Hand-over note after the visit to a gift-shop wholesaler

The customer wants a wind-up tin drumming robot for adult collectors. It marches across a table and beats a drum on its belly with both sticks in turn. It has to look like an old tin toy and run without a battery. Plan for 50,000 a year. This is a cheap product, and cost decides most arguments.

**Size:** it must fit a display box, so at most 105 mm high, 65 mm wide and 70 mm deep without its key. Robot and key together should stay under 75 g for posting.

**Running:** one full wind should give at least 12 seconds of marching and drumming. The beat must be slow enough to follow, at most four blows a second from both sticks together, even when freshly wound. It must stay upright on an ordinary smooth table, indoors and dry.

**Handling:** shoppers will play with it.
- They hold its feet while it is fully wound.
- They hold it and push a hand, a stick or the drum with a finger, say 5 N.
- They keep turning the key after it is tight, with about 10 N at each side of the key.

None of this may break it.

**Interface:** the customer sells spare keys for the common 2.8 mm square, so the robot must take them. A key that is left in must not stop the march.

**Our side:** we are a tin-toy maker. Our sheet is decorated and varnished flat, before it is cut, and the finish can't take heat afterwards. Assembly is done by hand at benches with small presses, so each joint has to be quick and need no skill.

The designer's answer:

**What the brief asks of a spring**

The robot has to lift itself at each step. At 60 g it weighs 0.6 N, and a foot crank with a 2.5 mm throw needs 0.6 × 2.5 = 1.5 N mm for that. Lifting an arm takes about 1 N mm more, and friction and a brake come on top. The hard cases come from shoppers: feet held at full wind, a 5 N finger, and a key that is turned on after the spring is tight.

**Marching without falling over**

Each leg is a 0.4 mm steel plate outside the motor frame, in one piece with its sole. It hangs on two crank pins, so it moves in a circle and its sole stays level. One crank with a fixed guide pin below it would save a shaft. With the pins 20.3 mm apart, though, the leg would tilt by asin(2.5/20.3) = 7°, and the toe would rise or dig in by 2 mm.

The left and right cranks stand half a turn apart, so one foot carries the robot while the other passes up to 5 mm higher. The sole's inner edge is 7.5 mm from the middle, and on that alone the body would tip toward the lifted foot. Two prongs on each sole therefore reach across and touch the floor 5.2 mm past the middle. The two feet's prongs pass each other with 2 mm between them.

**A stick that strikes**

A slotted lever could drive the arm both ways. It would bring the stick to rest just as it reached the drum. It would also pass every push of a finger to the crank pin: 5 N at 33 mm, taken 5 mm from the pivot, is 33 N. That acts 13 mm beyond the pin's 1.9 mm groove and gives 33 × 13 / 0.67 = 640 MPa, which bends it.

So each arm is a trip hammer. A brass collar on the crank pin lifts a lug of the inner arm plate by 54° and slips off its end. The stick falls about 30 mm, which gives √(2 × 9.81 × 0.03) = 0.77 m/s, or about 0.7 with friction. The stick is a close-wound spring with a brass tip, so it gives on impact.

A second lug, 12.1 mm from the pivot, runs in an arc of the torso's flank. The arc ends 59° above the drum position and 3° below it, and takes a push there.

**One wheel for legs and arms**

The main wheel has 48 teeth of module 0.4. It drives two like crank shafts with 9-tooth pinions, one for the legs' lower pins and one for their upper pins and the arms. The shafts stand 20 mesh steps apart round the arbor, so their cranks stay parallel. A short slot at each leg's upper pin takes up errors in the spacing.

The mainspring is a strip of 4.5 × 0.2 mm, about 620 mm long. It gives 39 N mm when tight, at 39 / (4.5 × 0.2² / 6) = 1300 MPa, which strip tempered to about 1,900 MPa bears. The cranks then get 39 × 9/48 = 7.3 N mm. From slack it gains about 6.3 N mm a turn, so with two turns left it gives 12.6 N mm, or 2.4 N mm at the cranks. That is about what a step and an arm take without friction, so I count on at most the first three of its five turns: 3 × 48/9 = 16 strides.

**Slowing it down**

Two more stages, 40:8 and 30:8, make the train 100 to 1, so the last shaft turns at about 1,200 rpm. A fan of 10 mm there would brake with less than 0.001 N mm, which is nothing. Instead a driver flings two loose brass shoes of 0.44 g against a fixed steel cup. Each presses with 0.02 N, and at a friction of 0.3 the pair brakes with 2 × 0.3 × 0.02 × 5.1 = 0.06 N mm, or 1.1 N mm at the cranks. The brake grows with the square of the speed. Cup, third wheel and the governor's pivots stay dry, since oil on the shoes would let it race.

**A shell that closes without screws or heat**

Heat would burn the varnish, and 0.2 mm sheet holds only half a pitch of an M2 thread. The shell is therefore held by tabs, mostly 2.4 mm wide, that pass through slots and are folded over. Most slots are 0.3 mm longer and wider than their tabs. Where no tool can reach behind the wall, the tabs are tucked into wider slits from outside.

**How the pieces are made**

At 50,000 a year, dies pay for themselves.
- Torso front and back, legs, arm plates and bracket are folded in progressive dies.
- Flanks, arms, drum, shoes and cup are drawn, which asks for round edges: 1.8 mm on the drum and 3 mm on the shoes.
- Wheels are blanked, and two have a plunged collar to grip their shafts.
- Pins, posts, arbor and crank shafts are headed from wire. Collars, hub, bushes, stick tips and the two fast shafts are turned brass.

Sheet, strip, wire and bar are bought. The mainspring and the sticks can come from a spring maker. There are no cables.

**Winding and the key**

The arbor ends in a 2.8 mm square on the right. The square stops at a shoulder 0.7 mm outside the right leg's flanges, so a key left in clears the leg. A thin spring disc with two tongues is the ratchet, and also keeps the coils off the gears. The spring goes solid after five turns, so more force on the key can't strain its coils further.

**Order of assembly and service**

1. The right frame plate lies in a nest. Arbor, spring, anchor pin, ratchet and main wheel go in, then governor, third shaft and both crank shafts.
2. The left plate drops over the chamfered pivots, and the tangs of three lugs close the frame. The motor can be tried once the cranks are riveted on.
3. Legs, collars and shoes follow, then the torso's back, and its front with head and drum already tabbed on.
4. Flanks and arms come last.

Folded tabs bear little reopening, so a faulty robot is replaced and not repaired.

**Check against the brief**

- **Size: met.** It is 95 mm high and rises to 97.5 mm in a stride, 57 mm wide over the arms and 63 mm deep from drum to heel.
- **Mass under 75 g: to be weighed.** My sum over the pieces is about 65 g with the key.
- **12 seconds: not shown.** 16 strides at 65 rpm take about 15 s, but at 120 rpm only 8 s, and friction will cost some of the strides. Even with all 16, the mean may be at most 80 rpm. Speed and strides have to be worked out over a whole wind, with friction measured on a motor; if they fall short, it needs a stronger brake or a longer spring.
- **Four blows a second: to be tested.** The body gives back the work of a step as it sinks, so at full wind only the arm's 1 N mm counts, and 7.3 − 1 = 6.3 N mm are left for brake and friction. Without friction that allows 65 × √(6.3 / 1.1) = 156 rpm, or 5.2 blows a second. At four blows, or 120 rpm, the brake takes 1.1 × (120 / 65)² = 3.7 N mm, so friction has to take the other 2.6. If a running motor beats faster, the governor needs heavier shoes and a larger cup to hold them.
- **Upright on a table: to be tested.** The prongs are the weak spot. They carry the robot at about 45 MPa, but a 5 N press on the head over one foot gives about 400 MPa and bends them. They must be made wider or get turned-up edges before release.
- **Feet held at full wind: met by calculation.** The main wheel's teeth carry 39/9.6 = 4.1 N at about 80 MPa. If one lifting collar takes all the torque, 2.9 N, its pin sees 57 MPa.
- **5 N on a hand or stick: missed in some directions.** At the ends of the arm's swing the stop lug takes 14 N at 66 MPa, though the thin edge of the flank's arc may be marked. A push down on a half-raised arm bears on its collar, there only 2.9 mm from the pivot, with 5 × 33 / 2.9 = 57 N, and turns the cranks back; with the spring tight they can't turn, and the crank pin bends as above. The main wheel's teeth then get up to 57 × 2.5 / 1.8 = 79 N, nineteen times their load at full wind, and bend too. The lifting lug must become a spring tongue that lifts the arm but lets it down past the collar before pin or teeth bend; its stiffness and its room beside the flank have to be worked out. A sideways push on the hand would load a 1.5 mm shoulder post with 5 × 33 / 0.33 = 500 MPa and bend it. The post is therefore 2 mm thick at the arm, for 5 × 33 / 0.79 = 210 MPa, and 2.3 mm just behind it, where a shoulder keeps the arm off the flank. Beside the leg there is room for only 1.8 mm, but the flank's hole steadies the post, and about a third of the bending gets that far, for 100 MPa. The bush's seat in the arm plate and the post's 1 mm rivet tail have to be worked out for the same push.
- **5 N on the drum: to be tested.** The ribbed bracket sees about 90 MPa from a push on the drum's middle, and about twice that from one on its front edge. The torso's 0.2 mm wall at its tabs is weaker; its stress is still to be calculated, and it may need a backing plate.
- **Overwinding: to be tested.** 10 N at each lobe is 172 N mm. I estimate that the key's neck twists at about 340 N mm and the spring's outer hook opens at about 350, so a strong grip can still do damage.
- **2.8 mm keys: open.** The square fits, but a stem must also pass the 7 mm keyhole and hold its grip 28.5 − 20.5 = 8 mm outside the square's end, to turn clear of the arm. We must ask the customer for spare keys to measure.
- **A key left in: to be tested.** It clears the leg's flanges by 0.7 mm, but its 6 g shift the balance about 3 mm to the right, where the left foot's prongs reach only 5.2 mm.
- **Quick joints without skill: to be tried.** Tabs, rivets and crimps suit small presses, but the nest must keep the crank shafts' flats parallel. A timed trial build has to show it.
- **Low cost: not costed.** There are 49 kinds of piece, and hand assembly will be a large share.

The model that follows still has the rigid lifting lug and the weak prongs, and a bush seat and post rivet that are not worked out for the sideways push. All four must be settled before it is released.

design.py (build123d, millimetres) builds the pieces and their assembly, and ends with product, the parts list, where each made piece names the folder of its shop programs. Its other words: bodies: what moves as one, the first standing still; joins: how the copies of a body hold; joints: a tree, each at 0 in the pose drawn; stops: copies that meet at the end of a range; loops: pins that close a linkage; couples: gears, screws, belts and cables; followers: pushed along until they touch; springs: their two ends; order: each copy with the way it comes from, and how far; show: about six seconds of the product at work; along: threaded on before the wire is fixed; beside: lies by the product; bends: pressed aside as the other moves; yearly: how many are made in a year; spec: the ratings, loads, sizes and flows of such a product; tools: tool points with their payload; balances: it walks, flies, swims or balances. Part 1 of 2:

FILE: design.py
"""Wind-up tin drumming robot: a tabbed tinplate shell on a spring motor that marches and drums.

The robot looks toward -y and its left is +x. Every shaft runs along x; pieces on a shaft are drawn
with their z along it. A piece with tabs or a rivet tail takes closed=False for its shape before fitting."""

from functools import cache
from math import acos, asin, atan2, cos, degrees, hypot, pi, radians, sin, sqrt, tan

from build123d import *


# Sheet, tabs and fits
TIN = 0.2  # tinplate
PLATE = 0.4  # frame and legs
SLIP = 0.03  # a lid over its wall
SLOT_PLAY = 0.3  # a slot is so much wider and longer than its tab
TAB_W, TAB_FOOT = 2.4, 1.5
TUCK_ROOM = 0.25  # a tab that is tucked in from outside bears on its slot's near edge, and the slot is so much wider than its foot is long
SKIRT = 4  # wall that a drawn piece has below its rim before it is trimmed
RUN = 0.1  # play of a pivot in its pierced hole
END_PLAY = 0.1  # at each end of a shaft
GRIP = 0.04  # interference of a knurled seat
LEAD, ENTRY, TANG_POINT = 0.15, 0.3, 0.5  # chamfers: on any end, on pivots that must find their holes, and on the frame's tangs
DRILL_POINT = tan(radians(31))  # depth of a 118 degree point for each mm of radius

# Torso, from the middle of its underside
TORSO_Z, TORSO_H, TORSO_W = 16.5, 41.7, 39.8
BELLY_Y, BACK_Y, CHEST_TOP_Y = -17.5, 18, -9.8
CREASE_Z, BELLY_Z, CHIN_Y, RUMP = 23, 5.5, -11, 3.5
TORSO_R, NAPE_R = 1.2, 3.5
SEAM_Y = 13  # front and back meet behind the head
HATCH_Y = (-9.3, 12.5)  # the underside is open for the legs
RIM_W, RIM_R = 2.8, 0.9
BAND_W = TORSO_W - 2 * RIM_R
RIM_NOTCH = 0.4  # the rim is slit at its four front corners
LAP_X, SLIT_X, TUCK_W, TUCK = 15.5, (15.1, 16.8), 1.2, 0.7  # a flank's tab lies on the wall, and feet at its ends are tucked into slits
TOP_TAB, CHEST_TAB, BELLY_TAB, CHIN_TAB = (2, 14), (11, 11.5), (11, 7), (4.3, 3)  # middle and width
PANEL_AT, PANEL = 8.7, (15, 10.4, 1, 0.6)  # down the chest; length, width, corner, height
GRILLE_X, GRILLE_AT, GRILLE = 12.1, 10.2, (4.2, 14.2, 0.5, 0.4)
KEYHOLE_D = 7  # in the right flank

# Neck and head, the head from the middle of its underside
NECK_W, NECK_D, NECK_H, NECK_R = 25.6, 16.8, 3.4, 0.9
HEAD_Z = TORSO_Z + TORSO_H + NECK_H
HEAD_W, HEAD_D, HEAD_H, HEAD_R = 28.4, 20, 20.6, 1.2
NECK_TAB_X, NECK_TAB_W, FLOOR_WINDOW_D = 8.5, 4, 15
NECK_WINDOW, LID_WINDOW = (13.6, 14, 2), (19, 10.6, 2)  # in neck and torso, and under the crown: length, width, corner
HEAD_TAB_Z = (4, 16.5)
LID_TAB_X, LID_TAB_W, LID_SLOT_DROP = 7, 3, 0.65
LID_TUCK = {-1: 0.6, 1: 0.6 + TIN}  # feet of the lid's tabs, in the face and in the back wall, which stands a thickness further in
FLOOR_TAB_FOOT = 1.1
LID_LAP, LID_H, LID_BEVEL = 0.2, 1.5, 1.2
CROWN_W, CROWN_D, CROWN_H, CROWN_R, CROWN_BEVEL, CROWN_TAB_X = 22.4, 15, 1.6, 0.8, 1.2, 6
GOGGLES = [(11.9, 18.7), (11.9, 6.8), (3.3, 6.8), (0, 9.8)]  # right half, from the top
LENS = [(8.9, 15.9), (8.9, 9.7), (4.4, 9.7), (0, 13.6)]
MOUTH = [(0, 8.7), (2.7, 6.1), (11.7, 6.1), (11.7, 1.5)]
GOGGLES_H, MOUTH_H, EMBOSS_SLOPE = 0.6, 0.5, 32
LIP_Z, LIP_L, LIP_R, LIP_H = 3.6, 18.6, 2, 0.3
EAR_Z, EAR_D, EAR_WALL, EAR_H, EAR_R, EAR_DOME_D, EAR_TAB_W = 10.3, 12, 3.4, 5.6, 0.8, 9.2, 2

# Head coil: half turns on an arch, with a leg down to each ear
HEIGHT = 95
COIL_WIRE, COIL_D, COIL_LOOPS, COIL_ARCH = 0.5, 8.3, 10, 45
COIL_LEG_X = HEAD_W / 2 + SLIP + TIN + COIL_WIRE / 2 + 0.05
EAR_NOTCH = (2 * COIL_WIRE, COIL_LEG_X - HEAD_W / 2 + COIL_WIRE / 2 + SLIP)  # the coil's leg passes under the ear
COIL_SWEEP, COIL_KNEE_R, COIL_HOOK_Z, COIL_HOOK_L = 135, 1, EAR_Z + 2.5, 1.2  # the hooks lie under the ears

# Gear train: teeth of wheel and pinion at each stage
MODULE, SHIFT, BACKLASH, PRESSURE_ANGLE = 0.4, 0.4, 0.08, 20
MAIN, SECOND, THIRD = (48, 9), (40, 8), (30, 8)
MAIN_T, WHEEL_T = 0.6, 0.5
SECOND_WINDOWS, THIRD_WINDOWS = (5, 4.7, 3.8), (5, 3.4, 2)  # number, radius, diameter
SECOND_COLLAR, THIRD_COLLAR, MAIN_SINK = 0.9, 0.7, 0.3  # plunged round the bores; a countersink for the hub's lip

# Shoulders and shafts, as (y, z)
SHOULDER = Vector(3.6, 45.5)
THROW = 2.5
ARM_CRANK = SHOULDER + Vector(1.7, -5.5)
ARBOR_BEARING, THIRD_ANGLE, GOVERNOR_ANGLE = -80, 54, 145  # each shaft from the one before it
CRANKS_APART = 20 * 360 / sum(MAIN)  # round the arbor, a whole number of mesh steps: two like crank shafts then stand parallel
ARBOR = ARM_CRANK + Vector(MODULE * sum(MAIN) / 2, 0).rotate(Axis.Z, ARBOR_BEARING)
LEG_CRANK = ARBOR + (ARM_CRANK - ARBOR).rotate(Axis.Z, CRANKS_APART)
THIRD_SHAFT = ARM_CRANK + Vector(MODULE * sum(SECOND) / 2, 0).rotate(Axis.Z, THIRD_ANGLE)
GOVERNOR_SHAFT = THIRD_SHAFT + Vector(MODULE * sum(THIRD) / 2, 0).rotate(Axis.Z, GOVERNOR_ANGLE)

# Each arm is a trip hammer: the brass collar on its crank pin lifts a lug of the arm plate by 54 degrees and slips off
# its end, and the stick falls on the drum at about 0.7 m/s. The left arm lies on the drum; the right one is about to fall.
ARM_LIFT = 50.5  # of the right arm above the left
LIFTER, LIFTER_H = (2.5, 5), 2.2  # the lug, from the pivot; how far it stands in from the plate
STOP_R, STOP_ANGLE, STOP_W, STOP_H, STOP_SLOT_W = 12.1, -70, 3.5, 4.3, 1  # a second lug runs in an arc of the flank
ARM_RISE, ARM_SINK = 59, 3  # the arc's ends take a finger's push: above the drum, and below it once the stick has given

# Arms, from the pivot, as the left one stands: centre and radius of each disc
ARM_X, ARM_H, ARM_R, ARM_MARGIN = 22.7, 4.8, 1.2, 0.2
SHOULDER_DISC, ELBOW_DISC, HAND_DISC = (Vector(-0.5, -3), 8.6), (Vector(-12.6, -20.1), 6.5), (Vector(-30, -14.4), 6.8)
UPPER_ARM_W, FOREARM_W, ARM_BLEND = 8.6, 8.6, 1.8
CLAW_ANGLE, CLAW_AT, CLAW_R = 168, 7.4, 2.8
BOSS_H, BOSS_SLOPE = 0.7, 30
ARM_T, ARM_TAB_W = 0.3, 1.8  # the inner plate, and the tabs folded over it
STICK_D, STICK_WIRE, STICK_L = 2.6, 0.4, 12.8
TIP_L, TIP_D, TIP_NECK_D, TIP_NECK_L, TIP_FLARE_L, TIP_DOME_L = 6, 5.5, 4.3, 2.2, 4, 4.4
TIP_BORE, TIP_BORE_L = 2.5, 2.6
STUD_FLANGE_D, STUD_FLANGE_H, STUD_L = 3, 0.6, 2.5

# Drum, from the middle of its underside
DRUM_Y, DRUM_TILT = -31.8, 5
DRUM_D, DRUM_H, DRUM_R = 25.6, 10.2, 1.8
BASE_D, BASE_H, BASE_R = 27, 2, 0.7
SOUND_HOLE_D = 13  # in the base
DRUM_TAB_ANGLES = (25, 155, 225, 315)
BRACKET_T, BRACKET_W, BRACKET_TAB_Y, CHEEK_Y, CHEEK_H = 0.3, 16, (0.5, 6.3), 10.9, 8.2
BRACKET_RIB_AT, BRACKET_RIB = (4, 7.6), (1.4, 12.6, 0.6, 0.7)
CHEEK_TABS, CHEEK_WAY = ((3.5, TAB_W), (2.5, 1.6)), 35  # in belly and chin: from their crease, and width; they go in so steeply

# Legs, at mid stride
LEG_X, ANKLE_Y, LEG_BEND_R = 7.1, (-4.2, 3.2), 0.4
SHOE_X, SHOE_W, TOE_Y, HEEL_Y, SHOE_H = 14.7, 13.8, -15.8, 16, 8.7
TOE_RAKE, HEEL_RAKE, SIDE_RAKE, SHOE_CORNER_R, SHOE_R = 4, 1.2, 0.6, 4.2, 3
SHOE_TAB_Y, SOLE_MARGIN = (-9.4, 9.6), 0.3
SOLE_WINDOW = (27.4, 9.2)
SOLE_Z = TIN  # the shoe's tabs lie under the sole
LEG_PLAY = 0.05  # at each side of a leg, which can then swivel by 1.7 degrees
PRONG_W, PRONG_REACH, DIMPLE_D = 2, 6.2, 0.6
PRONG_GAP = 2  # as the feet pass each other; all the play of both legs takes 1 of it
PRONG_Y = {1: (-5.7, 5.3)}
PRONG_Y[-1] = tuple(y + way * (2 * THROW + PRONG_W + PRONG_GAP) for y, way in zip(PRONG_Y[1], (-1, 1)))
LEG_WINDOW_AT, LEG_WINDOW, LEG_EYE_R, LEG_SLOT = (-1, 30), (12, 3), 2.6, 0.6
FLANGE_Z, FLANGE_TOPS, FLANGE_H = 14.8, (34, 24.5), 1.8  # the leg's edges are turned outward, inside the shin
LEG_RIB_Z, LEG_RIB = 10.6, (1.4, 9, 0.6, 0.7)  # from above the path of the other foot's prongs up to the flanges
SHIN_Y, SHIN_H, SHIN_R = (-5.5, 4.5), 10.5, 0.5
SHIN_TAB_Y, SHIN_TAB_FOOT = (-3, 2), 2.5

# Motor frame, from the arbor
FRAME_X = 4.5  # inner faces
FRAME_BACK = BACK_Y - TIN - ARBOR.X
FRAME_OUTLINE = [(-10.2, -11.8), (7, -11.8), (FRAME_BACK, -8.2), (FRAME_BACK, 24.5), (9.2, 27.8), (-6.4, 27.8), (-9, 25.3), (-9, 21), (-5.2, 12), (-12, 5.5), (-12, -3)]
FRAME_WINDOWS = [((-6, 1.8), 5.6), ((-2.4, -6.4), 5.6), ((5.2, -5.2), 7), ((6.8, 2.4), 5.2), ((3.1, 8.2), 6), ((6.6, 14.6), 5), ((7, 22.5), 4.4), ((1, 14.8), 3.4)]
LUGS = [((-10.9, 1.2), 180, 4.4), ((2.2, -10.9), -90, 4.4), ((5.5, 27), 90, 4.4)]  # place, the way out, width
ANCHOR, ANCHOR_D, ANCHOR_TIP_D, ANCHOR_FLANGE_D, ANCHOR_FLANGE_H = Vector(8.8, 8), 2, 1.2, 3, 0.4
BACK_TANG_Z = (-4.5, 17)

# Along the shafts
SHAFT_X = FRAME_X - END_PLAY  # shoulders inside the frame
PIVOT_X = FRAME_X + PLATE + 0.5  # pivots end outside it
MAIN_X, SECOND_X, THIRD_X = 1.5, 2.9, -0.5
CRANK_TEETH_X, FLY_TEETH_X = (1.2, SECOND_X), (THIRD_X, 3.8)
CRANK_BODY_D, CRANK_SEAT_D, CRANK_JOURNAL_D, CRANK_END_D = 2.7, 2.8, 2.3, 2
CRANK_FLAT = 0.65  # from the axis, toward the pin: opposite flats set the two webs of a shaft half a turn apart
FLY_BODY_D, FLY_SEAT_D, FLY_SEAT_L, FLY_PIVOT_D = 1.7, 2, 1.6, 1.2
WEB_T, WEB_HUB_R, WEB_END_R = 1.2, 2.2, 1.85
CRANK_HEAD_LAP, CRANK_HEAD_H, CRANK_TAIL = 0.25, 0.25, 0.55  # the shaft's ends are riveted over the webs
RIVET_D, RIVET_HEAD, RIVET_HEAD_H, RIVET_PLAY = 1, 1.6, 0.3, 0.05  # the head is so many times the tail across
PIN_TAIL_D, PIN_FLANGE_D, PIN_JOURNAL_D, PIN_SEAT_D, PIN_D = 1.25, 3, 2.5, 2.2, 2
PIN_GROOVE_D, PIN_GROOVE_W = 1.9, 0.5  # rolled into the seat; the leg's collar is crimped into it
POST_D, POST_JOURNAL_D, COLLAR_SEAT_D = 1.8, 2, 1.2
POST_SHOULDER_D, POST_SHOULDER_X = 2.3, 10  # the post is thicker from here to the arm, clear of the leg and its collar
COLLAR, LEG_COLLAR, COLLAR_PLAY = (3, COLLAR_SEAT_D, 1.8), (3.8, PIN_SEAT_D, 1.2), 0.1  # across, bore, length: slipped on up to a shoulder, and crimped there
COLLAR_GAP = 0.6  # from the lifting collar to the arm plate
BUSH_D, BUSH_L, BUSH_SEAT_D, BUSH_RIM_D, BUSH_RIM_H = 3.6, 2, 2.8, 3.2, 0.2
HUB_SEAT_D, HUB_FLANGE_D, HUB_FLANGE_L, HUB_D, HUB_JOURNAL_D = 5, 5.8, 0.5, 4.2, 3.6
HUB_RECESS_D, HUB_RECESS_L, HUB_LIP = 3.5, 0.9, 0.15  # the recess takes the end of the ratchet's seat

# Governor: a driver flings two loose shoes against a fixed cup. Cup, third wheel and the governor's brass pivots
# get no oil
CUP_D, CUP_H, CUP_R, CUP_HOLE_D, CUP_TAB_W = 10.6, 2.6, 0.6, 4.8, 2
BRAKE_R, BRAKE_INNER_R, BRAKE_T, BRAKE_PLAY = CUP_D / 2 - TIN - 0.15, 2.3, 2, 0.25
DRIVER_L, DRIVER_W, DRIVER_T, DRIVER_HUB_D = 7.6, 1.2, 1, 4.1
BRAKE_X = (CUP_H - TIN - BRAKE_T) / 2 - FRAME_X
DRIVER_X = BRAKE_X + (BRAKE_T - DRIVER_T) / 2
GOVERNOR_TEETH_X, GOVERNOR_NECK_D = (-1.6, 0.2), 2.4

# Arbor, ratchet and mainspring
SQUARE, SQUARE_D, ARBOR_END_X = 2.8, 3.4, -20.5  # for a toy key of 2.8 mm; across its corners
KEY_STOP_X = -(LEG_X + PLATE / 2 + FLANGE_H + 0.7)  # the square ends at a shoulder, which keeps the key off the right leg
ARBOR_PIVOT_D, ARBOR_JOURNAL_D = 2, 3.6
CORE_D, GROOVE_W = 4.8, 1  # the spring's inner end hooks into a groove along the core
SEAT, SEAT_D, RATCHET_SEAT_L, RATCHET_SEAT_LEAD, RATCHET_PLAY = 2.5, 3.2, 0.7, 0.5, 0.05  # the ratchet's square, across flats and corners
RATCHET_T, RATCHET_D, RATCHET_R, RATCHET_HOLES, RATCHET_HOLE_D = 0.15, 16.8, 6.2, 8, 3  # 0.6 clear of the crank pinions
TONGUE_W, TONGUE_L, TONGUE_TIP, TONGUE_DIP, TONGUE_GAP = 1.3, 4.7, 1.9, 15, 0.4
SPRING_W, SPRING_T, SPRING_R, SPRING_INNER_R, SPRING_HALF_TURNS = 4.5, 0.2, 9.4, 2.8, 31
SPRING_HOOK, SPRING_WRAP, SPRING_PLAY, TANG_R = 270, 200, 0.03, 4.5 * SPRING_T  # round the anchor and round the core; the middle of the tang's bend
SPRING_X = SPRING_W / 2 + 0.4 - FRAME_X
SPRING_NM = 0.039  # wound tight, after 5 turns, at 1300 MPa in the inner coils; 3 turns carry the robot, for 16 strides in about 15 s

# Key, from the middle of its bow
KEY_AT, KEY_ANGLE = (-50.7, -27.4), -25
KEY_T, KEY_L, KEY_STEM_L, KEY_SEAM = 1.2, 37.5, 26, 0.1
KEY_LAP, KEY_LAP_L = 0.2, 12  # the stem's first wall laps its last by so much where it enters the keyhole, and widens from there into the bow
KEY_LOBE_Y, KEY_LOBE_R, KEY_HOLE_D, KEY_WAIST, KEY_FLANK = 8.6, 6.3, 6.3, 3.9, 12
SOCKET = SQUARE + RUN
KEY_STEM = SOCKET + 2 * KEY_T


# Shapes that many pieces share

ON_FLOOR = (Align.CENTER, Align.CENTER, Align.MIN)


def polar(r, angle):
    return Vector(r * cos(radians(angle)), r * sin(radians(angle)))


def bearing(v):
    return degrees(atan2(v.Y, v.X))


def strip(points, t=TIN, radii=None):
    """Section of a sheet along its middle line, with an inner radius at each corner (half the thickness if not given)."""
    points = [Vector(p) for p in points]
    ways = [(b - a).normalized() for a, b in zip(points, points[1:])]
    radii = radii or [t / 2] * len(ways)
    sides = []
    for half in (t / 2, -t / 2):
        aside = lambda p, way: p + Vector(-way.Y, way.X) * half
        edges, at = [], aside(points[0], ways[0])
        for corner, a, b, r in zip(points[1:], ways, ways[1:], radii):
            back = (r + t / 2) * tan(radians(a.get_angle(b)) / 2)
            start, end = aside(corner - a * back, a), aside(corner + b * back, b)
            edges += [Edge.make_line(at, start), Edge.make_tangent_arc(start, a, end)]
            at = end
        sides.append((edges + [Edge.make_line(at, aside(points[-1], ways[-1]))]))
    ends = [Edge.make_line(sides[0][k] @ s, sides[1][k] @ s) for k, s in ((0, 0), (-1, 1))]
    return Face(Wire(sides[0] + sides[1] + ends))


def fold(root, along, toward, width, points, t=TIN, radii=None):
    """A strip of that width from its root; its points are measured along and toward."""
    plane = Plane(root, x_dir=along, z_dir=Vector(along).cross(Vector(toward))).offset(-width / 2)
    return Solid.extrude(plane * strip(points, t, radii), plane.z_dir * width)


def tab_line(reach, foot, closed, t=TIN):
    """Middle line of a tab that is folded square at reach, or the same length left straight."""
    return [(0, 0), (reach, 0), (reach, foot)] if closed else [(0, 0), (reach + foot - (2 - pi / 2) * t, 0)]


def tab(root, along, toward, through, closed, width=TAB_W, foot=TAB_FOOT, t=TIN):
    """A tab that passes through so much metal and is folded flat behind it."""
    lap = 0.15
    line = tab_line(lap + through + t / 2, foot, closed, t)
    return fold(Vector(root) - Vector(along) * lap, along, toward, width, line, t)


def slot(at, along, normal, width=TAB_W, t=TIN, depth=1.2, play=SLOT_PLAY):
    """The cutter of a tab's slot, which is long in the direction along."""
    long, wide = width + play, t + play
    return Solid.make_box(long, wide, depth).moved(Plane(at, x_dir=along, z_dir=normal).location * Pos(-long / 2, -wide / 2, -depth / 2))


def rounded(points, radii, grow=0.0):
    """An anticlockwise polygon with round corners, its sides moved outward by grow."""
    points = [Vector(p) for p in points]
    radii = radii if isinstance(radii, list) else [radii] * len(points)
    arcs = []
    for k, (corner, r) in enumerate(zip(points, radii)):
        a, b = (corner - points[k - 1]).normalized(), (points[(k + 1) % len(points)] - corner).normalized()
        out = Vector(a.Y + b.Y, -a.X - b.X) / (1 + a.dot(b))
        corner, back = corner + out * grow, r * tan(radians(a.get_angle(b)) / 2)
        arcs.append(Edge.make_tangent_arc(corner - a * back, a, corner + b * back))
    return Face(Wire([e for k, arc in enumerate(arcs) for e in (Edge.make_line(arcs[k - 1] @ 1, arc @ 0), arc)]))


def emboss(length, width, r, height):
    """A raised panel with walls at 45 degrees, from the sizes of its top."""
    with BuildPart() as panel:
        with BuildSketch():
            RectangleRounded(length + 2 * height, width + 2 * height, r + height)
        extrude(amount=height, taper=45)
    return panel.part


def window(size, z):
    """The cutter of a window in a wall that lies at z."""
    with BuildPart() as cutter:
        with BuildSketch(Plane.XY.offset(z)):
            RectangleRounded(*size)
        extrude(amount=2 * TIN, both=True)
    return cutter.part


def half_section(steps, lead=LEAD):
    """Corners of a shaft's half section from its steps: (diameter, from z, to z, perhaps a chamfer there), with a lead-in at both ends."""
    line = []
    for d, z0, z1, *bevel in steps:
        line += [(d / 2, z0), *[(d / 2, z1 - size) for size in bevel], (d / 2 - sum(bevel), z1)]
    (r0, z0), (r1, z1) = line[0], line[-1]
    first, last = (min(lead, (end - start) / 2) for _, start, end in (steps[0], steps[-1]))
    return [(0, z0), (r0 - first, z0), (r0, z0 + first), *line[1:-1], (r1, z1 - last), (r1 - last, z1), (0, z1)]


def turned(steps, lead=LEAD):
    return Plane.XZ * Face(Wire.make_polygon(half_section(steps, lead)))


def shaft(steps, lead=LEAD):
    with BuildPart() as piece:
        revolve(turned(steps, lead), Axis.Z)
    return piece.part


def rivet_tail(grip, closed, d=RIVET_D):
    """Steps of a tail that goes down from z = 0 through grip, and is upset to a head there."""
    if closed:
        return [(RIVET_HEAD * d, -grip - RIVET_HEAD_H, -grip), (d, -grip, 0)]
    return [(d, -grip - RIVET_HEAD_H * RIVET_HEAD**2 + 0.1, 0)]


def tip_radius(teeth, shift):
    return MODULE * (teeth / 2 + 1 + shift)


def gear(teeth, shift, backlash=0.0):
    """Outline of involute teeth, the first of them on +x."""
    alpha, pitch = radians(PRESSURE_ANGLE), MODULE * teeth / 2
    base, tip, root = pitch * cos(alpha), tip_radius(teeth, shift), pitch - MODULE * (1.25 - shift)
    involute = lambda r: tan(acos(base / r)) - acos(base / r)
    at_base = (MODULE * (pi / 2 + 2 * shift * tan(alpha)) - backlash) / (2 * pitch) + involute(pitch)
    low = max(base, root)
    flank = [(r, degrees(at_base - involute(r))) for r in (low, (2 * low + tip) / 3, tip)]
    foot, step, edges = flank[0][1], 360 / teeth, []
    for k in range(teeth):
        at = lambda r, angle: polar(r, k * step + angle)
        for side in (-1, 1):
            edges.append(Edge.make_three_point_arc(*(at(r, side * angle) for r, angle in flank)))
            if low > root:
                edges.append(Edge.make_line(at(root, side * foot), at(low, side * foot)))
        edges += [Edge.make_line(at(tip, -flank[2][1]), at(tip, flank[2][1])), Edge.make_line(at(root, foot), at(root, step - foot))]
    return Face(Wire(edges))


def bent(start, heading, toward, moves):
    """Middle line of a wire that is fed (length), turned (angle) and bent (angle, radius)."""
    at, heading, toward, edges = Vector(start), Vector(heading), Vector(toward), []
    for move, *size in moves:
        if move == "FEED":
            edges.append(Edge.make_line(at, at := at + heading * size[0]))
        elif move == "TURN":
            toward = toward.rotate(Axis((0, 0, 0), heading), size[0])
        else:
            angle, r = size
            centre, axis = at + toward * r, Axis((0, 0, 0), heading.cross(toward))
            middle, end = (centre - toward.rotate(axis, a) * r for a in (angle / 2, angle))
            edges.append(Edge.make_three_point_arc(at, middle, end))
            at, heading, toward = end, heading.rotate(axis, angle), toward.rotate(axis, angle)
    return edges


def across(x, centre, angle=0):
    """The place of a piece whose z runs along the robot's x, at centre (y, z)."""
    return Plane.YZ.location * Pos(centre.X, centre.Y, x) * Rot(0, 0, angle)


# Torso

TORSO_CORNERS = [(BACK_Y, TORSO_H), (CHEST_TOP_Y, TORSO_H), (BELLY_Y, CREASE_Z), (BELLY_Y, BELLY_Z), (CHIN_Y, 0), (BACK_Y - RUMP, 0), (BACK_Y, RUMP)]
TORSO_RADII = [NAPE_R] + [TORSO_R] * 6


def torso_outline(grow):
    return rounded(TORSO_CORNERS, [r + grow for r in TORSO_RADII], grow)


def torso_wall(k):
    """The outside of the wall from corner k to the next: its x is the robot's, its y runs back to corner k."""
    a, b = (Vector(0, *TORSO_CORNERS[i % len(TORSO_CORNERS)]) for i in (k, k + 1))
    return Plane(a, x_dir=(1, 0, 0), z_dir=Vector(1, 0, 0).cross(a - b))


TOP, CHEST, BELLY, CHIN, BACK = (torso_wall(k) for k in (0, 1, 2, 3, 6))
CHEST_TAB_Z = TORSO_H - CHEST_TAB[0] * CHEST.y_dir.Z
FRONT_TUCKS = [  # wall, middle and width of a flank's tab, and which of its ends have a foot
    (TOP, TOP_TAB[0] - BACK_Y, TOP_TAB[1], (1, -1)),
    (CHEST, -CHEST_TAB[0], CHEST_TAB[1], (1, -1)),
    (BELLY, BELLY_TAB[0] - CREASE_Z, BELLY_TAB[1], (1,)),
    (CHIN, -CHIN_TAB[0], CHIN_TAB[1], (-1,)),
]
BACK_TUCKS = [(BACK, RUMP - CHEST_TAB_Z, CHEST_TAB[1] * CHEST.y_dir.Z, (-1,)), (BACK, RUMP - BELLY_TAB[0], BELLY_TAB[1], (1,))]
CHEST_PANELS = [(0, -PANEL_AT, PANEL), (GRILLE_X, -GRILLE_AT, GRILLE), (-GRILLE_X, -GRILLE_AT, GRILLE)]


def tuck_slots(wall, middle, width, ends):
    """At both edges of a wall, a slit for each foot of a flank's tab, wide enough for it to swing through."""
    wide = TUCK + TUCK_ROOM
    with BuildSketch(wall) as slots:
        with Locations(*[(sum(SLIT_X) / 2, middle + end * (width + wide) / 2) for end in ends]):
            Rectangle(SLIT_X[1] - SLIT_X[0], wide)
        mirror(about=Plane.YZ)
    return slots.sketch


def cheek_tabs():
    """Wall, place along it and width of the tabs of the drum's bracket, and the way to the crease between the two."""
    (above, belly_w), (below, chin_w) = CHEEK_TABS
    return [(BELLY, BELLY_Z - CREASE_Z + above, belly_w, -1), (CHIN, -below, chin_w, 1)]


def torso_band(front):
    """Section of the front or the back half of the torso's wall."""
    with BuildSketch(Plane.YZ) as band:
        add(torso_outline(0))
        add(torso_outline(-TIN), mode=Mode.SUBTRACT)
        edge, hatch = (BELLY_Y - 1, HATCH_Y[0]) if front else (BACK_Y + 1, HATCH_Y[1])
        half = [(SEAM_Y, TORSO_H + 1), (edge, TORSO_H + 1), (edge, -1), (hatch, -1), (hatch, CREASE_Z), (SEAM_Y, CREASE_Z)]
        Polygon(*(half if front else half[::-1]), align=None, mode=Mode.INTERSECT)
    return band.sketch


def make_torso_front(embossed=True):
    with BuildPart() as front:
        extrude(torso_band(True), amount=BAND_W / 2, both=True)
        for x, y, size in CHEST_PANELS if embossed else []:
            add(CHEST.location * Pos(x, y) * emboss(*size))
            add(CHEST.location * Pos(x, y, -TIN) * emboss(*size), mode=Mode.SUBTRACT)
        for tuck in FRONT_TUCKS:
            extrude(tuck_slots(*tuck), amount=2 * TIN, both=True, mode=Mode.SUBTRACT)
        add(window(NECK_WINDOW, TORSO_H), mode=Mode.SUBTRACT)
        for side in (1, -1):
            add(slot((side * NECK_TAB_X, 0, TORSO_H), (0, 1, 0), (0, 0, 1), NECK_TAB_W), mode=Mode.SUBTRACT)
            for wall, y, width, way in cheek_tabs():  # longer by the slant at which the tabs go in
                slant = (TAB_FOOT + BRACKET_T) * tan(radians(wall.z_dir.get_angle(DRUM_WAY)))
                at = wall.from_local_coords((side * BRACKET_TAB_X, y + way * slant / 2))
                add(slot(at, wall.y_dir, wall.z_dir, width + slant, BRACKET_T), mode=Mode.SUBTRACT)
    return front.part


def make_torso_back():
    with BuildPart() as back:
        extrude(torso_band(False), amount=BAND_W / 2, both=True)
        for tuck in BACK_TUCKS:
            extrude(tuck_slots(*tuck), amount=2 * TIN, both=True, mode=Mode.SUBTRACT)
        for side in (1, -1):
            for z in BACK_TANG_Z:
                at = (side * (FRAME_X + PLATE / 2), BACK_Y, ARBOR.Y + z - TORSO_Z)
                add(slot(at, (0, 0, 1), (0, 1, 0), t=PLATE), mode=Mode.SUBTRACT)
    return back.part


@cache
def flank_form(inset):
    """The left flank as drawn, or with inset the room inside it."""
    with BuildPart() as form:
        extrude(Plane.YZ.offset(TORSO_W / 2 - inset) * torso_outline(SLIP + TIN - inset), amount=RIM_W + SKIRT - inset, dir=(-1, 0, 0))
        fillet(form.edges().group_by(Axis.X)[-1], RIM_R - inset)
    return form.part


def flank_holes(side):
    """Centre and diameter of the holes for the shoulder post, the crank pin with its collar and, on the right, the key."""
    holes = [(SHOULDER, POST_SHOULDER_D + RUN), (ARM_CRANK, 2 * THROW + COLLAR[0] + 4 * RUN)] + [(ARBOR, KEYHOLE_D)] * (side < 0)
    return [(centre - Vector(0, TORSO_Z), d) for centre, d in holes]


def stop_arc():
    """The arc in which an arm's stop lug runs."""
    half = degrees(atan2(STOP_W / 2, STOP_R - ARM_T / 2))
    low, high = STOP_ANGLE + ARM_SINK + half, STOP_ANGLE - ARM_RISE - half
    with BuildSketch() as arc:
        with BuildLine():
            inner, outer = (CenterArc(SHOULDER - Vector(0, TORSO_Z), STOP_R + way * STOP_SLOT_W / 2, high, low - high) for way in (-1, 1))
            for end in (0, 1):
                Line(inner @ end, outer @ end)
        make_face()
    return arc.sketch


def rim_notches():
    """The slits at the rim's front corners, seen from the side."""
    walls = [torso_wall(k) for k in range(5)]
    with BuildSketch() as notches:
        for before, after in zip(walls, walls[1:]):
            out = before.z_dir + after.z_dir
            with Locations((after.origin.Y, after.origin.Z)):
                Rectangle(2, RIM_NOTCH, rotation=degrees(atan2(out.Z, out.Y)))
    return notches.sketch


def make_flank(side, closed=True):
    rim = TORSO_W / 2 - RIM_W
    with BuildPart() as flank:
        add(flank_form(0))
        add(flank_form(TIN), mode=Mode.SUBTRACT)
        split(bisect_by=Plane.YZ.offset(rim))
        extrude(Plane.YZ.offset(rim) * rim_notches(), amount=RIM_W - RIM_R, dir=(1, 0, 0), mode=Mode.SUBTRACT)
        for wall, middle, width, ends in FRONT_TUCKS + BACK_TUCKS:
            lap = wall.offset(SLIP + TIN / 2)
            add(fold(lap.from_local_coords((rim + TIN, middle)), (-1, 0, 0), -wall.z_dir, width - TIN, [(0, 0), (rim + TIN - LAP_X, 0)]))
            for end in ends:
                root = lap.from_local_coords((SLIT_X[1] - SLIP - TUCK_W / 2, middle + end * (width - TIN) / 2))
                add(tab(root, wall.y_dir * end, -wall.z_dir, TIN / 2 + SLIP, closed, TUCK_W, TUCK))
        with BuildSketch(Plane.YZ.offset(TORSO_W / 2)):
            add(stop_arc())
            for centre, d in flank_holes(side):
                with Locations(centre):
                    Circle(d / 2)
        extrude(amount=-2 * TIN, mode=Mode.SUBTRACT)
        if side < 0:
            mirror(about=Plane.YZ, mode=Mode.REPLACE)
    return flank.part


def make_left_flank(closed=True):
    return make_flank(1, closed)


def make_right_flank(closed=True):
    return make_flank(-1, closed)


# Neck and head


@cache
def cap_form(width, depth, height, r, bevel, inset):
    """A low cap with its rim at z = 0, a bevel round its top and the radius r on all edges."""
    shrink = r * tan(radians(22.5))
    with BuildPart() as form:
        with Locations((0, 0, height - r)):
            Box(width - 2 * r, depth - 2 * r, height + SKIRT, align=(Align.CENTER, Align.CENTER, Align.MAX))
        if bevel:
            chamfer(form.edges().group_by(Axis.Z)[-1], bevel - sqrt(2) * shrink)
        offset(amount=r - inset)
        split(bisect_by=Plane.XY.offset(-SKIRT))
    return form.part


def neck_form(inset):
    return cap_form(NECK_W, NECK_D, NECK_H, NECK_R, 0, inset)


def make_neck():
    with BuildPart() as neck:
        add(neck_form(0))
        add(neck_form(TIN), mode=Mode.SUBTRACT)
        split(bisect_by=Plane.XY)
        add(window(NECK_WINDOW, NECK_H), mode=Mode.SUBTRACT)
        for side in (1, -1):
            add(slot((side * NECK_TAB_X, 0, NECK_H), (0, 1, 0), (0, 0, 1), NECK_TAB_W), mode=Mode.SUBTRACT)
    return neck.part


def relief(half, height, grow, way=1):
    """A raised field of the face from its right half; way = -1 gives a hollow that widens upward."""
    points = [(-x, z) for x, z in half] + [(x, z) for x, z in half[::-1] if x]
    run, sink = height / tan(radians(EMBOSS_SLOPE)), 0.05
    low = rounded(points, 0.9 if way > 0 else 0.5, way * (grow + sink * run / height)).moved(Pos(0, 0, -sink))
    high = rounded(points, 0.5 if way > 0 else 0.9, way * (grow - run)).moved(Pos(0, 0, height))
    return Solid.make_loft([low.outer_wire(), high.outer_wire()], ruled=True)


@cache
def face_form(inset):
    """Face and sides of the head as pressed, or with inset the room inside them."""
    face = Plane.XZ.offset(HEAD_D / 2 - inset)
    grow = -inset * tan(radians(EMBOSS_SLOPE) / 2)
    with BuildPart() as form:
        with Locations((0, inset - HEAD_D / 2, -SKIRT)):
            Box(HEAD_W - 2 * inset, HEAD_D + SKIRT - inset, HEAD_H + 2 * SKIRT, align=(Align.CENTER, Align.MIN, Align.MIN))
        fillet(form.edges().filter_by(Axis.Z).group_by(Axis.Y)[0], HEAD_R - inset)
        add(face.location * relief(GOGGLES, GOGGLES_H, grow).cut(relief(LENS, GOGGLES_H, grow, -1)))
        add(face.location * relief(MOUTH, MOUTH_H, grow))
        with BuildSketch(Plane.XZ.offset(HEAD_D / 2 + MOUTH_H + LIP_H - LIP_R)):
            with Locations((0, LIP_Z)):
                SlotCenterToCenter(LIP_L, 2 * (LIP_R - inset))
            split(bisect_by=Plane.ZX.offset(LIP_Z))
        lip = revolve(axis=Axis((0, LIP_R - HEAD_D / 2 - MOUTH_H - LIP_H, LIP_Z), (1, 0, 0)), mode=Mode.PRIVATE)
        add(lip.split(face.offset(MOUTH_H - 0.05)))
    return form.part


def lid_slots(end):
    """Slots for the lid in the face (end = -1) or the back wall, each high enough for its tab's foot to swing through."""
    high = LID_TUCK[end] + TUCK_ROOM
    return [((side * LID_TAB_X, end * (HEAD_D / 2 - TIN), HEAD_H - LID_SLOT_DROP - high / 2), (1, 0, 0), (0, 1, 0), LID_TAB_W, high - SLOT_PLAY) for side in (1, -1)]


def face_slots():
    """Middle, direction, normal and tab size of the slots for lid and ears."""
    ears = [((side * HEAD_W / 2, end * (EAR_D - TIN) / 2, EAR_Z), (0, 0, 1), (1, 0, 0), EAR_TAB_W) for side in (1, -1) for end in (1, -1)]
    return lid_slots(-1) + ears


def make_head_front(closed=True):
    with BuildPart() as face:
        add(face_form(0))
        add(face_form(TIN), mode=Mode.SUBTRACT)
        with Locations((0, HEAD_D / 2 - TIN, 0)):
            Box(2 * HEAD_W, 2 * HEAD_D, HEAD_H, align=(Align.CENTER, Align.MAX, Align.MIN), mode=Mode.INTERSECT)
        for side in (1, -1):
            for z in HEAD_TAB_Z:
                add(tab((side * (HEAD_W - TIN) / 2, HEAD_D / 2 - TIN, z), (0, 1, 0), (-side, 0, 0), 0, closed))
            add(tab((side * LID_TAB_X, (TIN - HEAD_D) / 2, 0), (0, 0, -1), (0, 1, 0), 0, closed, foot=FLOOR_TAB_FOOT))
        for place in face_slots():
            add(slot(*place), mode=Mode.SUBTRACT)
        with BuildSketch(Plane.YZ):
            with Locations((0, COIL_HOOK_Z)):
                Circle((COIL_WIRE + SLOT_PLAY) / 2)
        extrude(amount=HEAD_W, both=True, mode=Mode.SUBTRACT)
    return face.part


def make_head_back(closed=True):
    # Back and floor of the head; two tabs of the floor go down through neck and torso
    width, wall = HEAD_W - 2 * (TIN + SLIP), HEAD_D / 2 - 1.5 * TIN
    front = TIN + SLIP - HEAD_D / 2
    with BuildPart() as back:
        extrude(Plane.YZ * strip([(front, TIN / 2), (wall, TIN / 2), (wall, HEAD_H)], radii=[TIN]), amount=width / 2, both=True)
        chamfer(back.edges().filter_by(Axis.Z).group_by(Axis.Y)[0], HEAD_R)
        with BuildSketch():
            RectangleRounded(2 * (NECK_TAB_X + 4 * TIN), FLOOR_WINDOW_D, 2)
        extrude(amount=TIN, mode=Mode.SUBTRACT)
        for place in lid_slots(1):
            add(slot(*place), mode=Mode.SUBTRACT)
        for side in (1, -1):
            line = [(-1.2, 0), *((y, x) for x, y in tab_line(NECK_H + 2 * TIN, TAB_FOOT, closed))]
            add(fold((side * NECK_TAB_X, 0, TIN / 2), (-side, 0, 0), (0, 0, -1), NECK_TAB_W, line))
    return back.part


LID_W, LID_D = HEAD_W + 2 * (SLIP + TIN), HEAD_D + 2 * (SLIP + TIN)


def lid_form(inset):
    return cap_form(LID_W, LID_D, LID_H + LID_LAP, HEAD_R + SLIP + TIN, LID_BEVEL, inset)


def crown_tabs():
    return [(Vector(x, end * (CROWN_D - TIN) / 2), end) for x in (CROWN_TAB_X, -CROWN_TAB_X) for end in (1, -1)]


def make_head_top(closed=True):
    with BuildPart() as lid:
        add(lid_form(0))
        add(lid_form(TIN), mode=Mode.SUBTRACT)
        split(bisect_by=Plane.XY)
        for x in (LID_TAB_X, -LID_TAB_X):
            for end, foot in LID_TUCK.items():
                add(tab((x, end * (LID_D - TIN) / 2, 0), (0, 0, -1), (0, -end, 0), LID_SLOT_DROP - LID_LAP, closed, LID_TAB_W, foot))
        add(window(LID_WINDOW, LID_H + LID_LAP), mode=Mode.SUBTRACT)
        for root, _ in crown_tabs():
            add(slot(root + Vector(0, 0, LID_H + LID_LAP), (1, 0, 0), (0, 0, 1)), mode=Mode.SUBTRACT)
    return lid.part


def crown_form(inset):
    return cap_form(CROWN_W, CROWN_D, CROWN_H, CROWN_R, CROWN_BEVEL, inset)


def make_crown(closed=True):
    with BuildPart() as crown:
        add(crown_form(0))
        add(crown_form(TIN), mode=Mode.SUBTRACT)
        split(bisect_by=Plane.XY)
        for root, end in crown_tabs():
            add(tab(root, (0, 0, -1), (0, -end, 0), TIN, closed))
    return crown.part


@cache
def ear_form(inset):
    """A ring with a flat shoulder, and a dome that rises from it."""
    rise = EAR_H - EAR_WALL
    dome = (EAR_DOME_D**2 / 4 + rise**2) / (2 * rise)
    r, shoulder = EAR_D / 2 - inset, EAR_WALL - inset
    foot = sqrt((dome - inset) ** 2 - (shoulder - EAR_H + dome) ** 2)
    with BuildPart() as form:
        with BuildSketch(Plane.XZ) as section:
            with BuildLine():
                Polyline((0, EAR_H - inset), (0, -SKIRT), (r, -SKIRT), (r, shoulder), (foot, shoulder))
                TangentArc((0, EAR_H - inset), (foot, shoulder), tangent=(1, 0))
            make_face()
            for x, radius in ((r, EAR_R - inset), (foot, EAR_R + inset)):
                fillet(section.vertices().sort_by_distance((x, shoulder))[0], radius)
        revolve()
    return form.part


def make_ear(closed=True):
    with BuildPart() as ear:
        add(ear_form(0))
        add(ear_form(TIN), mode=Mode.SUBTRACT)
        split(bisect_by=Plane.XY)
        Box(EAR_NOTCH[0], 2 * EAR_D, 2 * EAR_NOTCH[1], mode=Mode.SUBTRACT)
        for end in (1, -1):
            add(tab((end * (EAR_D / 2 - 0.7 * TIN), 0, 0), (0, 0, -1), (-end, 0, 0), TIN, closed, EAR_TAB_W))
    return ear.part


def coil_wire():
    """Start, heading, first side and moves of the head coil, from the hook under the right ear."""
    lean = asin(COIL_LEG_X / COIL_ARCH)
    step, centre = lean / (COIL_LOOPS - 1), HEIGHT - HEAD_Z - COIL_WIRE / 2 - COIL_ARCH
    turns = [polar(COIL_ARCH - COIL_D * (k % 2), 90 + degrees(lean - k * step)) for k in range(2 * COIL_LOOPS - 1)]
    chords = [Vector(0, 1), *(b - a for a, b in zip(turns, turns[1:])), Vector(0, -1)]
    twists = [(bearing(-b) - bearing(a) + 180) % 360 - 180 for a, b in zip(chords, chords[1:])]
    r, knee = COIL_D / 2, radians(COIL_SWEEP - 90)
    slant = (r * cos(knee) - COIL_KNEE_R * (1 - cos(knee))) / sin(knee)
    drop = r + (r + COIL_KNEE_R) * sin(knee) + slant * cos(knee)
    leg = centre + turns[0].Y - drop - COIL_KNEE_R - COIL_HOOK_Z
    end = [("FEED", COIL_HOOK_L), ("BEND", 90, COIL_KNEE_R), ("FEED", leg), ("TURN", 90), ("BEND", COIL_SWEEP - 90, COIL_KNEE_R), ("FEED", slant), ("TURN", 180), ("BEND", COIL_SWEEP, r)]
    loops = [move for k, twist in enumerate(twists) for move in (("TURN", twist * (-1) ** k), ("BEND", 180, chords[1].length / 2))][:-1]
    return (COIL_KNEE_R + COIL_HOOK_L - COIL_LEG_X, 0, COIL_HOOK_Z), (-1, 0, 0), (0, 0, 1), end + loops + end[::-1]


def make_head_coil():
    start, heading, toward, moves = coil_wire()
    with BuildPart() as coil:
        with BuildSketch(Plane(start, z_dir=heading)):
            Circle(COIL_WIRE / 2)
        sweep(path=Wire(bent(start, heading, toward, moves)))
    return coil.part


# Drum

STICK_AT = SHOULDER + HAND_DISC[0]  # as it lies on the drum
DRUM_TOP_Z = STICK_AT.Y - TIP_D / 2 / cos(radians(DRUM_TILT)) - (STICK_AT.X - DRUM_Y) * tan(radians(DRUM_TILT))
DRUM = Plane(Pos(0, DRUM_Y, DRUM_TOP_Z) * Rot(DRUM_TILT, 0, 0) * Pos(0, 0, -DRUM_H - TIN))
DRUM_WAY = Vector(0, -1, 0).rotate(Axis.X, CHEEK_WAY)
BRACKET_TAB_X = BRACKET_W / 2 + 2 * BRACKET_T


@cache
def can_form(d, height, r, inset):
    with BuildPart() as form:
        with Locations((0, 0, -SKIRT)):
            Cylinder(d / 2 - inset, SKIRT + height - inset, align=ON_FLOOR)
        fillet(form.edges().sort_by(Axis.Z)[-1], r - inset)
    return form.part


def drum_form(inset):
    return can_form(DRUM_D, DRUM_H, DRUM_R, inset)


def drum_tabs():
    return [polar(1, angle) for angle in DRUM_TAB_ANGLES]


def make_drum(closed=True):
    with BuildPart() as drum:
        add(drum_form(0))
        add(drum_form(TIN), mode=Mode.SUBTRACT)
        split(bisect_by=Plane.XY)
        for out in drum_tabs():
            add(tab(out * (DRUM_D / 2 - 0.65 * TIN), (0, 0, -1), -out, TIN, closed))
    return drum.part


def base_form(inset):
    return can_form(BASE_D, BASE_H, BASE_R, inset)


def base_slots():
    """Middle, direction, normal, tab width and tab thickness of the slots for drum and bracket."""
    drum = [(out * (DRUM_D / 2 - 0.65 * TIN), (-out.Y, out.X, 0)) + ((0, 0, 1), TAB_W, TIN) for out in drum_tabs()]
    bracket = [(Vector(side * BRACKET_TAB_X, y), (0, 1, 0), (0, 0, 1), TAB_W, BRACKET_T) for side in (1, -1) for y in BRACKET_TAB_Y]
    return [(at + Vector(0, 0, BASE_H), *rest) for at, *rest in drum + bracket]


def make_drum_base():
    """A shallow tray, upside down as it is pressed."""
    with BuildPart() as base:
        add(base_form(0))
        add(base_form(TIN), mode=Mode.SUBTRACT)
        split(bisect_by=Plane.XY)
        for place in base_slots():
            add(slot(*place, depth=0.6), mode=Mode.SUBTRACT)
        Cylinder(SOUND_HOLE_D / 2, 3 * BASE_H, mode=Mode.SUBTRACT)
    return base.part


def bracket_ribs():
    return [(side * BRACKET_RIB_AT[0], BRACKET_RIB_AT[1]) for side in (1, -1)]


def make_drum_bracket(closed=True, ribbed=True):
    # A ribbed floor with four tabs up into the drum's base; behind the drum two cheeks bear on belly and chin, and are tabbed into both
    t, torso = BRACKET_T, DRUM.location.inverse() * Pos(0, 0, TORSO_Z)
    belly, chin = (Plane(torso * wall.location) for wall in (BELLY, CHIN))
    heel, top = (wall.intersect(Axis((0, 0, z), (0, 1, 0))) for wall, z in ((chin, t), (belly, CHEEK_H)))
    front = BRACKET_TAB_Y[0] - TAB_W / 2 - 2 * t
    with BuildPart() as bracket:
        with Locations((0, front, -t)):
            Box(BRACKET_W, heel.Y - front, t, align=(Align.CENTER, Align.MIN, Align.MIN))
        for x, y in bracket_ribs() if ribbed else []:
            for z, mode in ((-t, Mode.ADD), (0, Mode.SUBTRACT)):
                add(Pos(x, y, z) * Rot(180, 0, 0) * emboss(*BRACKET_RIB), mode=mode)
        reach = 2.2 * t  # the tab is folded past square, until its end bears on the tin
        line = [(-3 * t, 0), (0, 0), *([(0, reach), (-TAB_FOOT, TIN + t)] if closed else [(0, reach + TAB_FOOT - t / 2)])]
        for side in (1, -1):
            x = side * BRACKET_TAB_X
            for y in BRACKET_TAB_Y:
                add(fold((x, y, -t / 2), (side, 0, 0), (0, 0, 1), TAB_W, line, t))
            add(fold((x, (CHEEK_Y + heel.Y) / 2, -t / 2), (side, 0, 0), (0, 0, 1), heel.Y - CHEEK_Y, [(-3 * t, 0), (0, 0), (0, 1.5 * t)], t))
            with BuildSketch(Plane.YZ.offset(x)):
                Polygon((CHEEK_Y, t), (heel.Y, t), (chin.origin.Y, chin.origin.Z), (top.Y, top.Z), (top.Y - TAB_FOOT, top.Z), (CHEEK_Y, chin.origin.Z), align=None)
            extrude(amount=t / 2, both=True)
            for wall, y, width, _ in cheek_tabs():
                wall = belly if wall is BELLY else chin
                add(tab(wall.from_local_coords((x, y)), -wall.z_dir, (-side, 0, 0), TIN, closed, width, t=t))
    return bracket.part


# Arms


@cache
def arm_outline(grow):
    with BuildSketch() as outline:
        for centre, r in (SHOULDER_DISC, ELBOW_DISC, HAND_DISC):
            with Locations(centre):
                Circle(r + grow)
        for (a, _), (b, _), width in ((SHOULDER_DISC, ELBOW_DISC, UPPER_ARM_W), (ELBOW_DISC, HAND_DISC, FOREARM_W)):
            with Locations((a + b) / 2):
                Rectangle((b - a).length, width + 2 * grow, rotation=bearing(b - a))
        claw = HAND_DISC[0] + polar(CLAW_AT, CLAW_ANGLE)
        with Locations(claw):
            Circle(CLAW_R - grow, mode=Mode.SUBTRACT)
        corners = [v for v in outline.vertices() if len({e.geom_type for e in outline.edges() if v.distance_to(e) < 1e-6}) == 2]
        fillet(corners, ARM_BLEND - grow)
        fillet([v for v in outline.vertices() if abs((Vector(v) - claw).length - CLAW_R + grow) < 1e-6 and abs((Vector(v) - HAND_DISC[0]).length - HAND_DISC[1] - grow) < 1e-6], ARM_BLEND + grow)
    return outline.sketch


def arm_tabs():
    """Root and inward direction of the tabs at shoulder, elbow and claw."""
    discs = [(centre + polar(r - 0.65 * TIN, angle), polar(-1, angle)) for (centre, r), angle in ((SHOULDER_DISC, 0), (ELBOW_DISC, -90))]
    return discs + [(HAND_DISC[0] + polar(CLAW_AT - CLAW_R - 0.2 * TIN, CLAW_ANGLE), polar(-1, CLAW_ANGLE))]


@cache
def arm_form(inset):
    with BuildPart() as form:
        extrude(Pos(0, 0, -SKIRT) * arm_outline(-inset), amount=SKIRT + ARM_H - inset)
        fillet(form.edges().group_by(Axis.Z)[-1], ARM_R - inset)
        for centre, r in (SHOULDER_DISC, ELBOW_DISC):
            foot = r - ARM_R - 0.1 - inset * tan(radians(BOSS_SLOPE) / 2)
            with Locations(centre + Vector(0, 0, ARM_H - inset)):
                Cone(foot, foot - BOSS_H / tan(radians(BOSS_SLOPE)), BOSS_H, align=ON_FLOOR)
    return form.part


def make_arm(side, closed=True):
    with BuildPart() as arm:
        add(arm_form(0))
        add(arm_form(TIN), mode=Mode.SUBTRACT)
        split(bisect_by=Plane.XY)
        for root, inward in arm_tabs():
            add(tab(root, (0, 0, -1), inward, ARM_T, closed, ARM_TAB_W))
        if side < 0:
            mirror(about=Plane.XY, mode=Mode.REPLACE)
    return arm.part


def make_left_arm(closed=True):
    return make_arm(1, closed)


def make_right_arm(closed=True):
    return make_arm(-1, closed)


def lifter_angle():
    """The bearing of the lug's working face on the left arm: on the raised right arm its end lies on the collar."""
    pin, end, r = ARM_CRANK - SHOULDER - Vector(THROW, 0), LIFTER[1], COLLAR[0] / 2
    return bearing(pin) - degrees(acos((pin.length**2 + end**2 - r**2) / (2 * pin.length * end))) + ARM_LIFT

def make_arm_plate(side):
    t, lift, out = ARM_T, lifter_angle(), polar(1, STOP_ANGLE)
    ahead, wide = polar(1, lift - 90), LIFTER[1] - LIFTER[0]
    lifter = polar(sum(LIFTER) / 2, lift) + ahead * t / 2
    with BuildPart() as plate:
        with BuildSketch():
            add(arm_outline(ARM_MARGIN))
            for root, inward in arm_tabs():
                with Locations(root - inward * (1 - TIN / 2 - 0.05)):
                    Rectangle(2, ARM_TAB_W + SLOT_PLAY, rotation=bearing(inward), mode=Mode.SUBTRACT)
            Circle((BUSH_SEAT_D + RIVET_PLAY) / 2, mode=Mode.SUBTRACT)
            with Locations(Pos(lifter - ahead * (LIFTER_H / 2 - t / 2)) * Rot(0, 0, lift)):  # the lug is lanced out of this window
                RectangleRounded(wide + 3 * t, LIFTER_H + 3 * t, t / 2, mode=Mode.SUBTRACT)
            with Locations(HAND_DISC[0]):
                Circle((RIVET_D + RIVET_PLAY) / 2, mode=Mode.SUBTRACT)
        extrude(amount=t)
        for at, way, width, height in ((lifter, -ahead, wide, LIFTER_H), (out * STOP_R, out, STOP_W, STOP_H)):
            add(fold(at + Vector(0, 0, t / 2), way, (0, 0, -1), width, [(-5 * t, 0), (0, 0), (0, height + t / 2)], t))
        if side < 0:
            mirror(about=Plane.XY, mode=Mode.REPLACE)
    return plate.part


def make_left_arm_plate():
    return make_arm_plate(1)


def make_right_arm_plate():
    return make_arm_plate(-1)


def bush_steps(closed):
    bore = POST_JOURNAL_D + RUN
    spare = BUSH_RIM_H * (BUSH_RIM_D**2 - bore**2) / (BUSH_SEAT_D**2 - bore**2)
    seat = [(BUSH_RIM_D, -ARM_T - BUSH_RIM_H, -ARM_T), (BUSH_SEAT_D, -ARM_T, 0)] if closed else [(BUSH_SEAT_D, -ARM_T - spare, 0)]
    return [*seat, (BUSH_D, 0, BUSH_L)]


def make_arm_bush(closed=True):
    # Staked in the inner plate, under the outer arm
    with BuildPart() as bush:
        revolve(turned(bush_steps(closed)), Axis.Z)
        Cylinder((POST_JOURNAL_D + RUN) / 2, 3 * BUSH_L, mode=Mode.SUBTRACT)
    return bush.part


def collar_sizes(size, closed):
    """Diameter, bore and length as crimped, or of the same metal before."""
    d, bore, length = size
    bead = (bore**2 - PIN_GROOVE_D**2) * PIN_GROOVE_W / length if size == LEG_COLLAR else 0
    return size if closed else (sqrt(d**2 + bead + (bore + COLLAR_PLAY) ** 2 - bore**2), bore + COLLAR_PLAY, length)


def ring(d, bore, length):
    with BuildPart() as collar:
        revolve(turned([(d, 0, length)]), Axis.Z)
        Cylinder(bore / 2, 3 * length, mode=Mode.SUBTRACT)
    return collar.part


def make_collar(closed=True):
    """One lifts each arm, and one keeps it on its post."""
    return ring(*collar_sizes(COLLAR, closed))


def pin_groove(middle):
    with BuildPart() as groove:
        with BuildSketch(Plane.XY.offset(middle)):
            Circle(PIN_JOURNAL_D / 2)
            Circle(PIN_GROOVE_D / 2, mode=Mode.SUBTRACT)
        extrude(amount=PIN_GROOVE_W / 2, both=True)
    return groove.part


def make_leg_collar(closed=True):
    with BuildPart() as collar:
        add(ring(*collar_sizes(LEG_COLLAR, closed)))
        if closed:
            add(pin_groove(LEG_COLLAR[2] / 2))
    return collar.part


def stud_steps(closed):
    spigot = STICK_D - 2 * STICK_WIRE + 2 * GRIP
    return [*rivet_tail(ARM_T, closed), (STUD_FLANGE_D, 0, STUD_FLANGE_H), (spigot, STUD_FLANGE_H, STUD_FLANGE_H + STUD_L)]


def make_stick_stud(closed=True):
    return shaft(stud_steps(closed))


def make_stick():
    """A close-wound spring."""
    with BuildPart() as stick:
        with BuildSketch():
            Circle(STICK_D / 2)
            Circle(STICK_D / 2 - STICK_WIRE, mode=Mode.SUBTRACT)
        extrude(amount=STICK_L)
    return stick.part


def make_stick_tip():
    r, neck, bore = TIP_D / 2, TIP_NECK_D / 2, TIP_BORE / 2
    with BuildPart() as tip:
        with BuildSketch(Plane.XZ):
            with BuildLine():
                Polyline((0, TIP_L), (0, TIP_BORE_L + bore * DRILL_POINT), (bore, TIP_BORE_L), (bore, 0), (neck - LEAD, 0), (neck, LEAD), (neck, TIP_NECK_L), (r, TIP_FLARE_L), (r, TIP_DOME_L))
                TangentArc((0, TIP_L), (r, TIP_DOME_L), tangent=(1, 0))
            make_face()
        revolve()
    return tip.part


# Legs and feet


@cache
def shoe_form(inset):
    """A shoe on its rim, centred across."""
    side, toe, heel = (rake / SHOE_H for rake in (SIDE_RAKE, TOE_RAKE, HEEL_RAKE))
    with BuildPart() as form:
        for z in (0, SHOE_H - inset):
            with BuildSketch(Plane.XY.offset(z)):
                half, front, back = (size - z * lean - inset * hypot(1, lean) for size, lean in ((SHOE_W / 2, side), (-TOE_Y, toe), (HEEL_Y, heel)))
                Polygon((-half, -front), (half, -front), (half, back), (-half, back), align=None)
        loft(ruled=True)
        fillet(form.edges().group_by(Axis.Z)[1], SHOE_CORNER_R - inset)
        fillet(form.faces().sort_by(Axis.Z)[-1].edges(), SHOE_R - inset)
        extrude(form.faces().sort_by(Axis.Z)[0], amount=SKIRT)
    return form.part


def shoe_tabs():
    return [(Vector(side * (SHOE_W - TIN) / 2, y), side) for side in (1, -1) for y in SHOE_TAB_Y]


def make_shoe(closed=True):
    with BuildPart() as shoe:
        add(shoe_form(0))
        add(shoe_form(TIN), mode=Mode.SUBTRACT)
        split(bisect_by=Plane.XY)
        for root, side in shoe_tabs():
            add(tab(root, (0, 0, -1), (-side, 0, 0), PLATE, closed))
        for y in SHIN_TAB_Y:
            add(slot((0, y, SHOE_H), (0, 1, 0), (0, 0, 1)), mode=Mode.SUBTRACT)
    return shoe.part


def make_shin(closed=True):
    """A channel round the leg, from the middle of its outer wall's lower edge."""
    half, depth = (SHIN_Y[1] - SHIN_Y[0] - TIN) / 2, SHOE_X - LEG_X - PLATE - 0.1
    with BuildPart() as shin:
        extrude(strip([(-depth, -half), (0, -half), (0, half), (-depth, half)], radii=[SHIN_R] * 2), amount=SHIN_H, dir=(0, 0, 1))
        for y, way in zip(SHIN_TAB_Y, (1, -1)):
            add(tab((0, y - sum(SHIN_Y) / 2, 0), (0, 0, -1), (way, 0, 0), TIN, closed, foot=SHIN_TAB_FOOT))
    return shin.part
